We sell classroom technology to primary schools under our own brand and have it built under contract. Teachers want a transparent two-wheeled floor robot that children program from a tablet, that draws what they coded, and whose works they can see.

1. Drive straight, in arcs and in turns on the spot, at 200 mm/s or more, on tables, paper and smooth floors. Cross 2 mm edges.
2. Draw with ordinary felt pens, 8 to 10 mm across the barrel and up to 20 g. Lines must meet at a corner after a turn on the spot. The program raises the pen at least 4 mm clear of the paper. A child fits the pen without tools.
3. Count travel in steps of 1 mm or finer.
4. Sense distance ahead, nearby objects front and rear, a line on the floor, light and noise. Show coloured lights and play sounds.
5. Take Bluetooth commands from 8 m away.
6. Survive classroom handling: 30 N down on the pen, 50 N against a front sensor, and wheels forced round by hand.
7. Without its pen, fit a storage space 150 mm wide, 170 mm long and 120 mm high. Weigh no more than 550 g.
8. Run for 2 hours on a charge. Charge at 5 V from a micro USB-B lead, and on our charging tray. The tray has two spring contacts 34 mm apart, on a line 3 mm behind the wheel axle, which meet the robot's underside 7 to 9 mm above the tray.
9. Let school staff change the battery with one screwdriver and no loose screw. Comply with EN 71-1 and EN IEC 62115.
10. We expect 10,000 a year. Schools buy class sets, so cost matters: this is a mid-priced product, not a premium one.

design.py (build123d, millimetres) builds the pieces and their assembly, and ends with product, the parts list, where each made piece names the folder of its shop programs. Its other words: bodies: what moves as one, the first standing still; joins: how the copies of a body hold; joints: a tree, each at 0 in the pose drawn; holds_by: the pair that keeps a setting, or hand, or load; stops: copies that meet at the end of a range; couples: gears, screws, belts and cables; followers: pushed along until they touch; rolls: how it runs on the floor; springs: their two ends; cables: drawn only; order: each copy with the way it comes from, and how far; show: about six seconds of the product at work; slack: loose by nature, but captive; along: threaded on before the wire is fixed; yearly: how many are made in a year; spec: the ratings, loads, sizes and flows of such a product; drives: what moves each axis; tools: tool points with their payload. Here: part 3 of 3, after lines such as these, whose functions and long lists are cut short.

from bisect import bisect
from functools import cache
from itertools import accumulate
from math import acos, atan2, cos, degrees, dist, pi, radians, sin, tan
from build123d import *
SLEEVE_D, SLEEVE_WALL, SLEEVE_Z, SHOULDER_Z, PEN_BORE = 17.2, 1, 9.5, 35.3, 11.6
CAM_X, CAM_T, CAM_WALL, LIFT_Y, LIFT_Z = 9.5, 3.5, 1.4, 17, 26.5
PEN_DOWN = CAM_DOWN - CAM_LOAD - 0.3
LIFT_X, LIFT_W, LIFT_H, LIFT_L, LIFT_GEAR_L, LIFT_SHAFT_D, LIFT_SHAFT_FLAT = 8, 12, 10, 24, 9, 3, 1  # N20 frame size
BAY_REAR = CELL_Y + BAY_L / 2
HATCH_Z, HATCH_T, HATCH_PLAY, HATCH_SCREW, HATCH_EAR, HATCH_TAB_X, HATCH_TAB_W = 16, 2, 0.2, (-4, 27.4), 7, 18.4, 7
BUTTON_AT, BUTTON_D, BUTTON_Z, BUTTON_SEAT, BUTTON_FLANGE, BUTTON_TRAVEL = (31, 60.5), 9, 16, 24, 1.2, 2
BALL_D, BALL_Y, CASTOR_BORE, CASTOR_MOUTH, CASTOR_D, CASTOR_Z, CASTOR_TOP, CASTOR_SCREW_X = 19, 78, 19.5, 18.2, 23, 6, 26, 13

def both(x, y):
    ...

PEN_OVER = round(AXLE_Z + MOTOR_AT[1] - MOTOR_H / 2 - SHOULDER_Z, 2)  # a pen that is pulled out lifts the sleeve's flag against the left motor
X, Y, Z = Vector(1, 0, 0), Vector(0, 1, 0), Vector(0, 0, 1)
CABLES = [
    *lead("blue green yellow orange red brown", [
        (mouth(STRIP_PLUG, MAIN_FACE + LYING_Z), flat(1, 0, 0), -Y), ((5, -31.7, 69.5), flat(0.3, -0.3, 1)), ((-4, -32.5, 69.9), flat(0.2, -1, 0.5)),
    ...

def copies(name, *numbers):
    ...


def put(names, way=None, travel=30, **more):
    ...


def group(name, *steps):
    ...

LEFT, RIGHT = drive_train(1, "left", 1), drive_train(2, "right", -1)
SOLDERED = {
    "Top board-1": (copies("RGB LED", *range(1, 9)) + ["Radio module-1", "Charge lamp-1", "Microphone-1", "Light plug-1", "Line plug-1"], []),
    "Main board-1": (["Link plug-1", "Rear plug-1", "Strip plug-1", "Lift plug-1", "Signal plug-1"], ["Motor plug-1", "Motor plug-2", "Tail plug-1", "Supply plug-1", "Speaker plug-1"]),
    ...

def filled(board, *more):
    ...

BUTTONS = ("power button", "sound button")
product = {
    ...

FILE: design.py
    "bodies": {
        "chassis": ["Lower shell-1"], **LEFT["bodies"], **RIGHT["bodies"],
        "lift cam": ["Lift shaft-1", "Eccentric-1"], "pen holder": ["Pen sleeve-1", "Pen collet-1"], "rear ball": ["Ball-1"],
        **{name: [f"Button cap-{n}", f"Switch stem-{n}"] for n, name in enumerate(BUTTONS, 1)},
    },
    "joins": [
        *LEFT["joins"], *RIGHT["joins"],
        *[[part, board, "solder"] for board, (above, below) in SOLDERED.items() for part in above + below],
        *[join for n in (1, 2) for join in ([f"Push switch-{n}", "Tail board-1", "solder"], [f"Button cap-{n}", f"Switch stem-{n}", "press"])],
        ["Eccentric-1", "Lift shaft-1", "press"], ["Pen collet-1", "Pen sleeve-1", "weld"], ["Hatch insert-1", "Lower shell-1", "press"],
        # The first two by beads of hot-melt, which peel off for a repair, and the pad by its own adhesive
        ["Light sensor-1", "Dome-1", "glue"], ["Speaker-1", "Lower shell-1", "glue"], ["Cell pad-1", "Hatch-1", "glue"],
    ],
    "joints": [
        *LEFT["joints"], *RIGHT["joints"],
        {"name": "lift cam", "type": "hinge", "on": "chassis", "moves": "lift cam", "at": [LIFT_X, LIFT_Y, LIFT_Z], "axis": [-1, 0, 0]},
        {"name": "pen lift", "type": "slide", "on": "chassis", "moves": "pen holder", "at": [0, 0, SLEEVE_Z], "axis": [0, 0, 1], "range": [PEN_DOWN, PEN_OVER]},
        {"name": "rear ball", "type": "ball", "on": "chassis", "moves": "rear ball", "at": [0, BALL_Y, BALL_D / 2], "axis": [0, 0, 1], "slack": True},
        *[{"name": name, "type": "slide", "on": "chassis", "moves": name, "at": [*spot, BUTTON_SEAT], "axis": [0, 0, 1], "range": [0, BUTTON_TRAVEL],
           "holds_by": [f"Switch stem-{n}", f"Push switch-{n}"]} for n, (name, spot) in enumerate(zip(BUTTONS, both(*BUTTON_AT)), 1)],
    ],
    "stops": [
        {"joint": "pen lift", "at": PEN_DOWN, "between": ["Pen sleeve-1", "Frame-1"]},
        {"joint": "pen lift", "at": PEN_OVER, "between": ["Pen sleeve-1", "Motor-1"]},
        *[stop for n, name in enumerate(BUTTONS, 1) for stop in ({"joint": name, "at": 0, "between": [f"Button cap-{n}", "Lower shell-1"]},
                                                                 {"joint": name, "at": BUTTON_TRAVEL, "between": [f"Button cap-{n}", f"Push switch-{n}"]})],
    ],
    "couples": LEFT["couples"] + RIGHT["couples"],
    "springs": [LEFT["spring"], RIGHT["spring"]],
    # The flag leaves the beam 2.5 above the loading height, which fixes the cam within 4 degrees; from there the controller times dwells of 40 degrees and more
    "followers": [{"joint": "pen lift", "between": ["Pen sleeve-1", "Eccentric-1"], "toward": -1}],
    "rolls": {"along": [0, -1, 0], "wheels": [["left wheel", "Tyre-1"], ["right wheel", "Tyre-2"]]},
    "drives": [*[{"joint": f"{side} wheel", "by": [f"Motor-{n}", f"Motor shaft-{n}"], "rated": 0.04, "peak": 0.125, "speed": 410} for n, side in ((1, "left"), (2, "right"))],
               {"joint": "lift cam", "by": ["Lift motor-1", "Lift shaft-1"], "rated": 0.025, "peak": 0.1, "speed": 600}],
    "tools": [{"on": "Pen sleeve-1", "at": [0, 0, SLEEVE_Z], "payload_kg": 0.02}],
    "cables": CABLES,
    "order": [
        put("Lower shell-1"), put("Hatch insert-1", -Z), put(copies("Dock contact", 1, 2), -Z), put(copies("Dock tag", 1, 2), Z), put(copies("Dock nut", 1, 2), Z),
        put("Ball-1", Z, 60), put("Ball seat-1", Z, 60), put(copies("Seat screw", 1, 2), Z),
        put("Speaker-1", Z),
        filled("Tail board-1", *[put([f"Push switch-{n}", f"Switch stem-{n}"], -Z) for n in (1, 2)], put(copies("Button cap", 1, 2), -Z)),
        put("@tail board", Z, 50), put(copies("Tail screw", 1, 2), Z),
        group("chassis", put("Frame-1"),
              group("lift drive", put(["Lift motor-1", "Lift shaft-1"]), put("Eccentric-1", X)), put("@lift drive", Z),
              put("Motor strap-1", Z), put(copies("Strap screw", 1, 2), Z), put("Limit switch-1", Z), put(copies("Switch screw", 1, 2), Z),
              group("pen holder", put("Pen sleeve-1"), put("Pen collet-1", -Z)), put("@pen holder", Z, 40),
              LEFT["gearbox"], put("@left gearbox", Z, 50), put(copies("Gearbox screw", 1, 2), -Z),
              RIGHT["gearbox"], put("@right gearbox", Z, 50), put(copies("Gearbox screw", 3, 4), -Z),
              filled("Line board-1"), put("@line board", -Z), put(copies("Line screw", 1, 2), -Z)),
        put("@chassis", Z, 60), put(copies("Frame screw", 1, 2, 3, 4), -Z),
        filled("Main board-1"), put("@main board", Z), put(copies("Spacer", 1, 2, 3, 4), Z),
        filled("Top board-1"), put("@top board", Z), put(copies("Stack screw", 1, 2, 3, 4), Z), put("Finder plug-1", -Y),
        group("dome", put("Dome-1"), put("Light sensor-1", -Z, 80),
              put(["Range finder-1", "Crystal-1", *copies("Transducer", 1, 2), *copies("Transducer mesh", 1, 2)], path=[[0, 18, 0], [0, 0, -40]]), put("Finder keeper-1", -Z),
              filled("Strip board-1"), put("@strip board", -Z), put(copies("Strip screw", 1, 2), -Z)),
        put("@dome", Z, 70), put(copies("Shell screw", 1, 2, 3, 4), -Z, 60),
        *LEFT["wheel"], *RIGHT["wheel"],
        put("Cell-1", -Z), group("hatch", put("Hatch-1"), put("Cell pad-1", Z), put("Hatch washer-1", Z)),
        put("@hatch", turn={"at": [0, BAY_REAR, HATCH_Z], "axis": [1, 0, 0], "angle": 25}, path=[[0, -4, -2], [0, 0, -20]]), put("Hatch screw-1", -Z),
    ],

    "show": [
        {"light": True, "seconds": 0.4},
        {"move": {"lift cam": 120}, "seconds": 0.4},
        {"move": {"roll": 110}, "seconds": 0.9},
        {"move": {"lift cam": 240}, "seconds": 0.4},
        {"move": {"roll": 150}, "seconds": 0.4},
        {"move": {"lift cam": 480}, "seconds": 0.7},
        {"move": {"roll": 260}, "seconds": 0.9},
        {"move": {"lift cam": 600}, "seconds": 0.4},
        {"move": {"roll": 0}, "seconds": 1.6},
        {"move": {"lift cam": 720}, "seconds": 0.4},
    ],
    "spec": {"size": [131, 150, 106], "grams": 400, "volts": 3.7, "watts": 2.5, "run_hours": 2,
             "loads": [{"on": "Pen sleeve-1", "newtons": 30, "way": [0, 0, -1]}, {"on": "Transducer-1", "newtons": 50, "way": [0, 1, 0]}]},
}
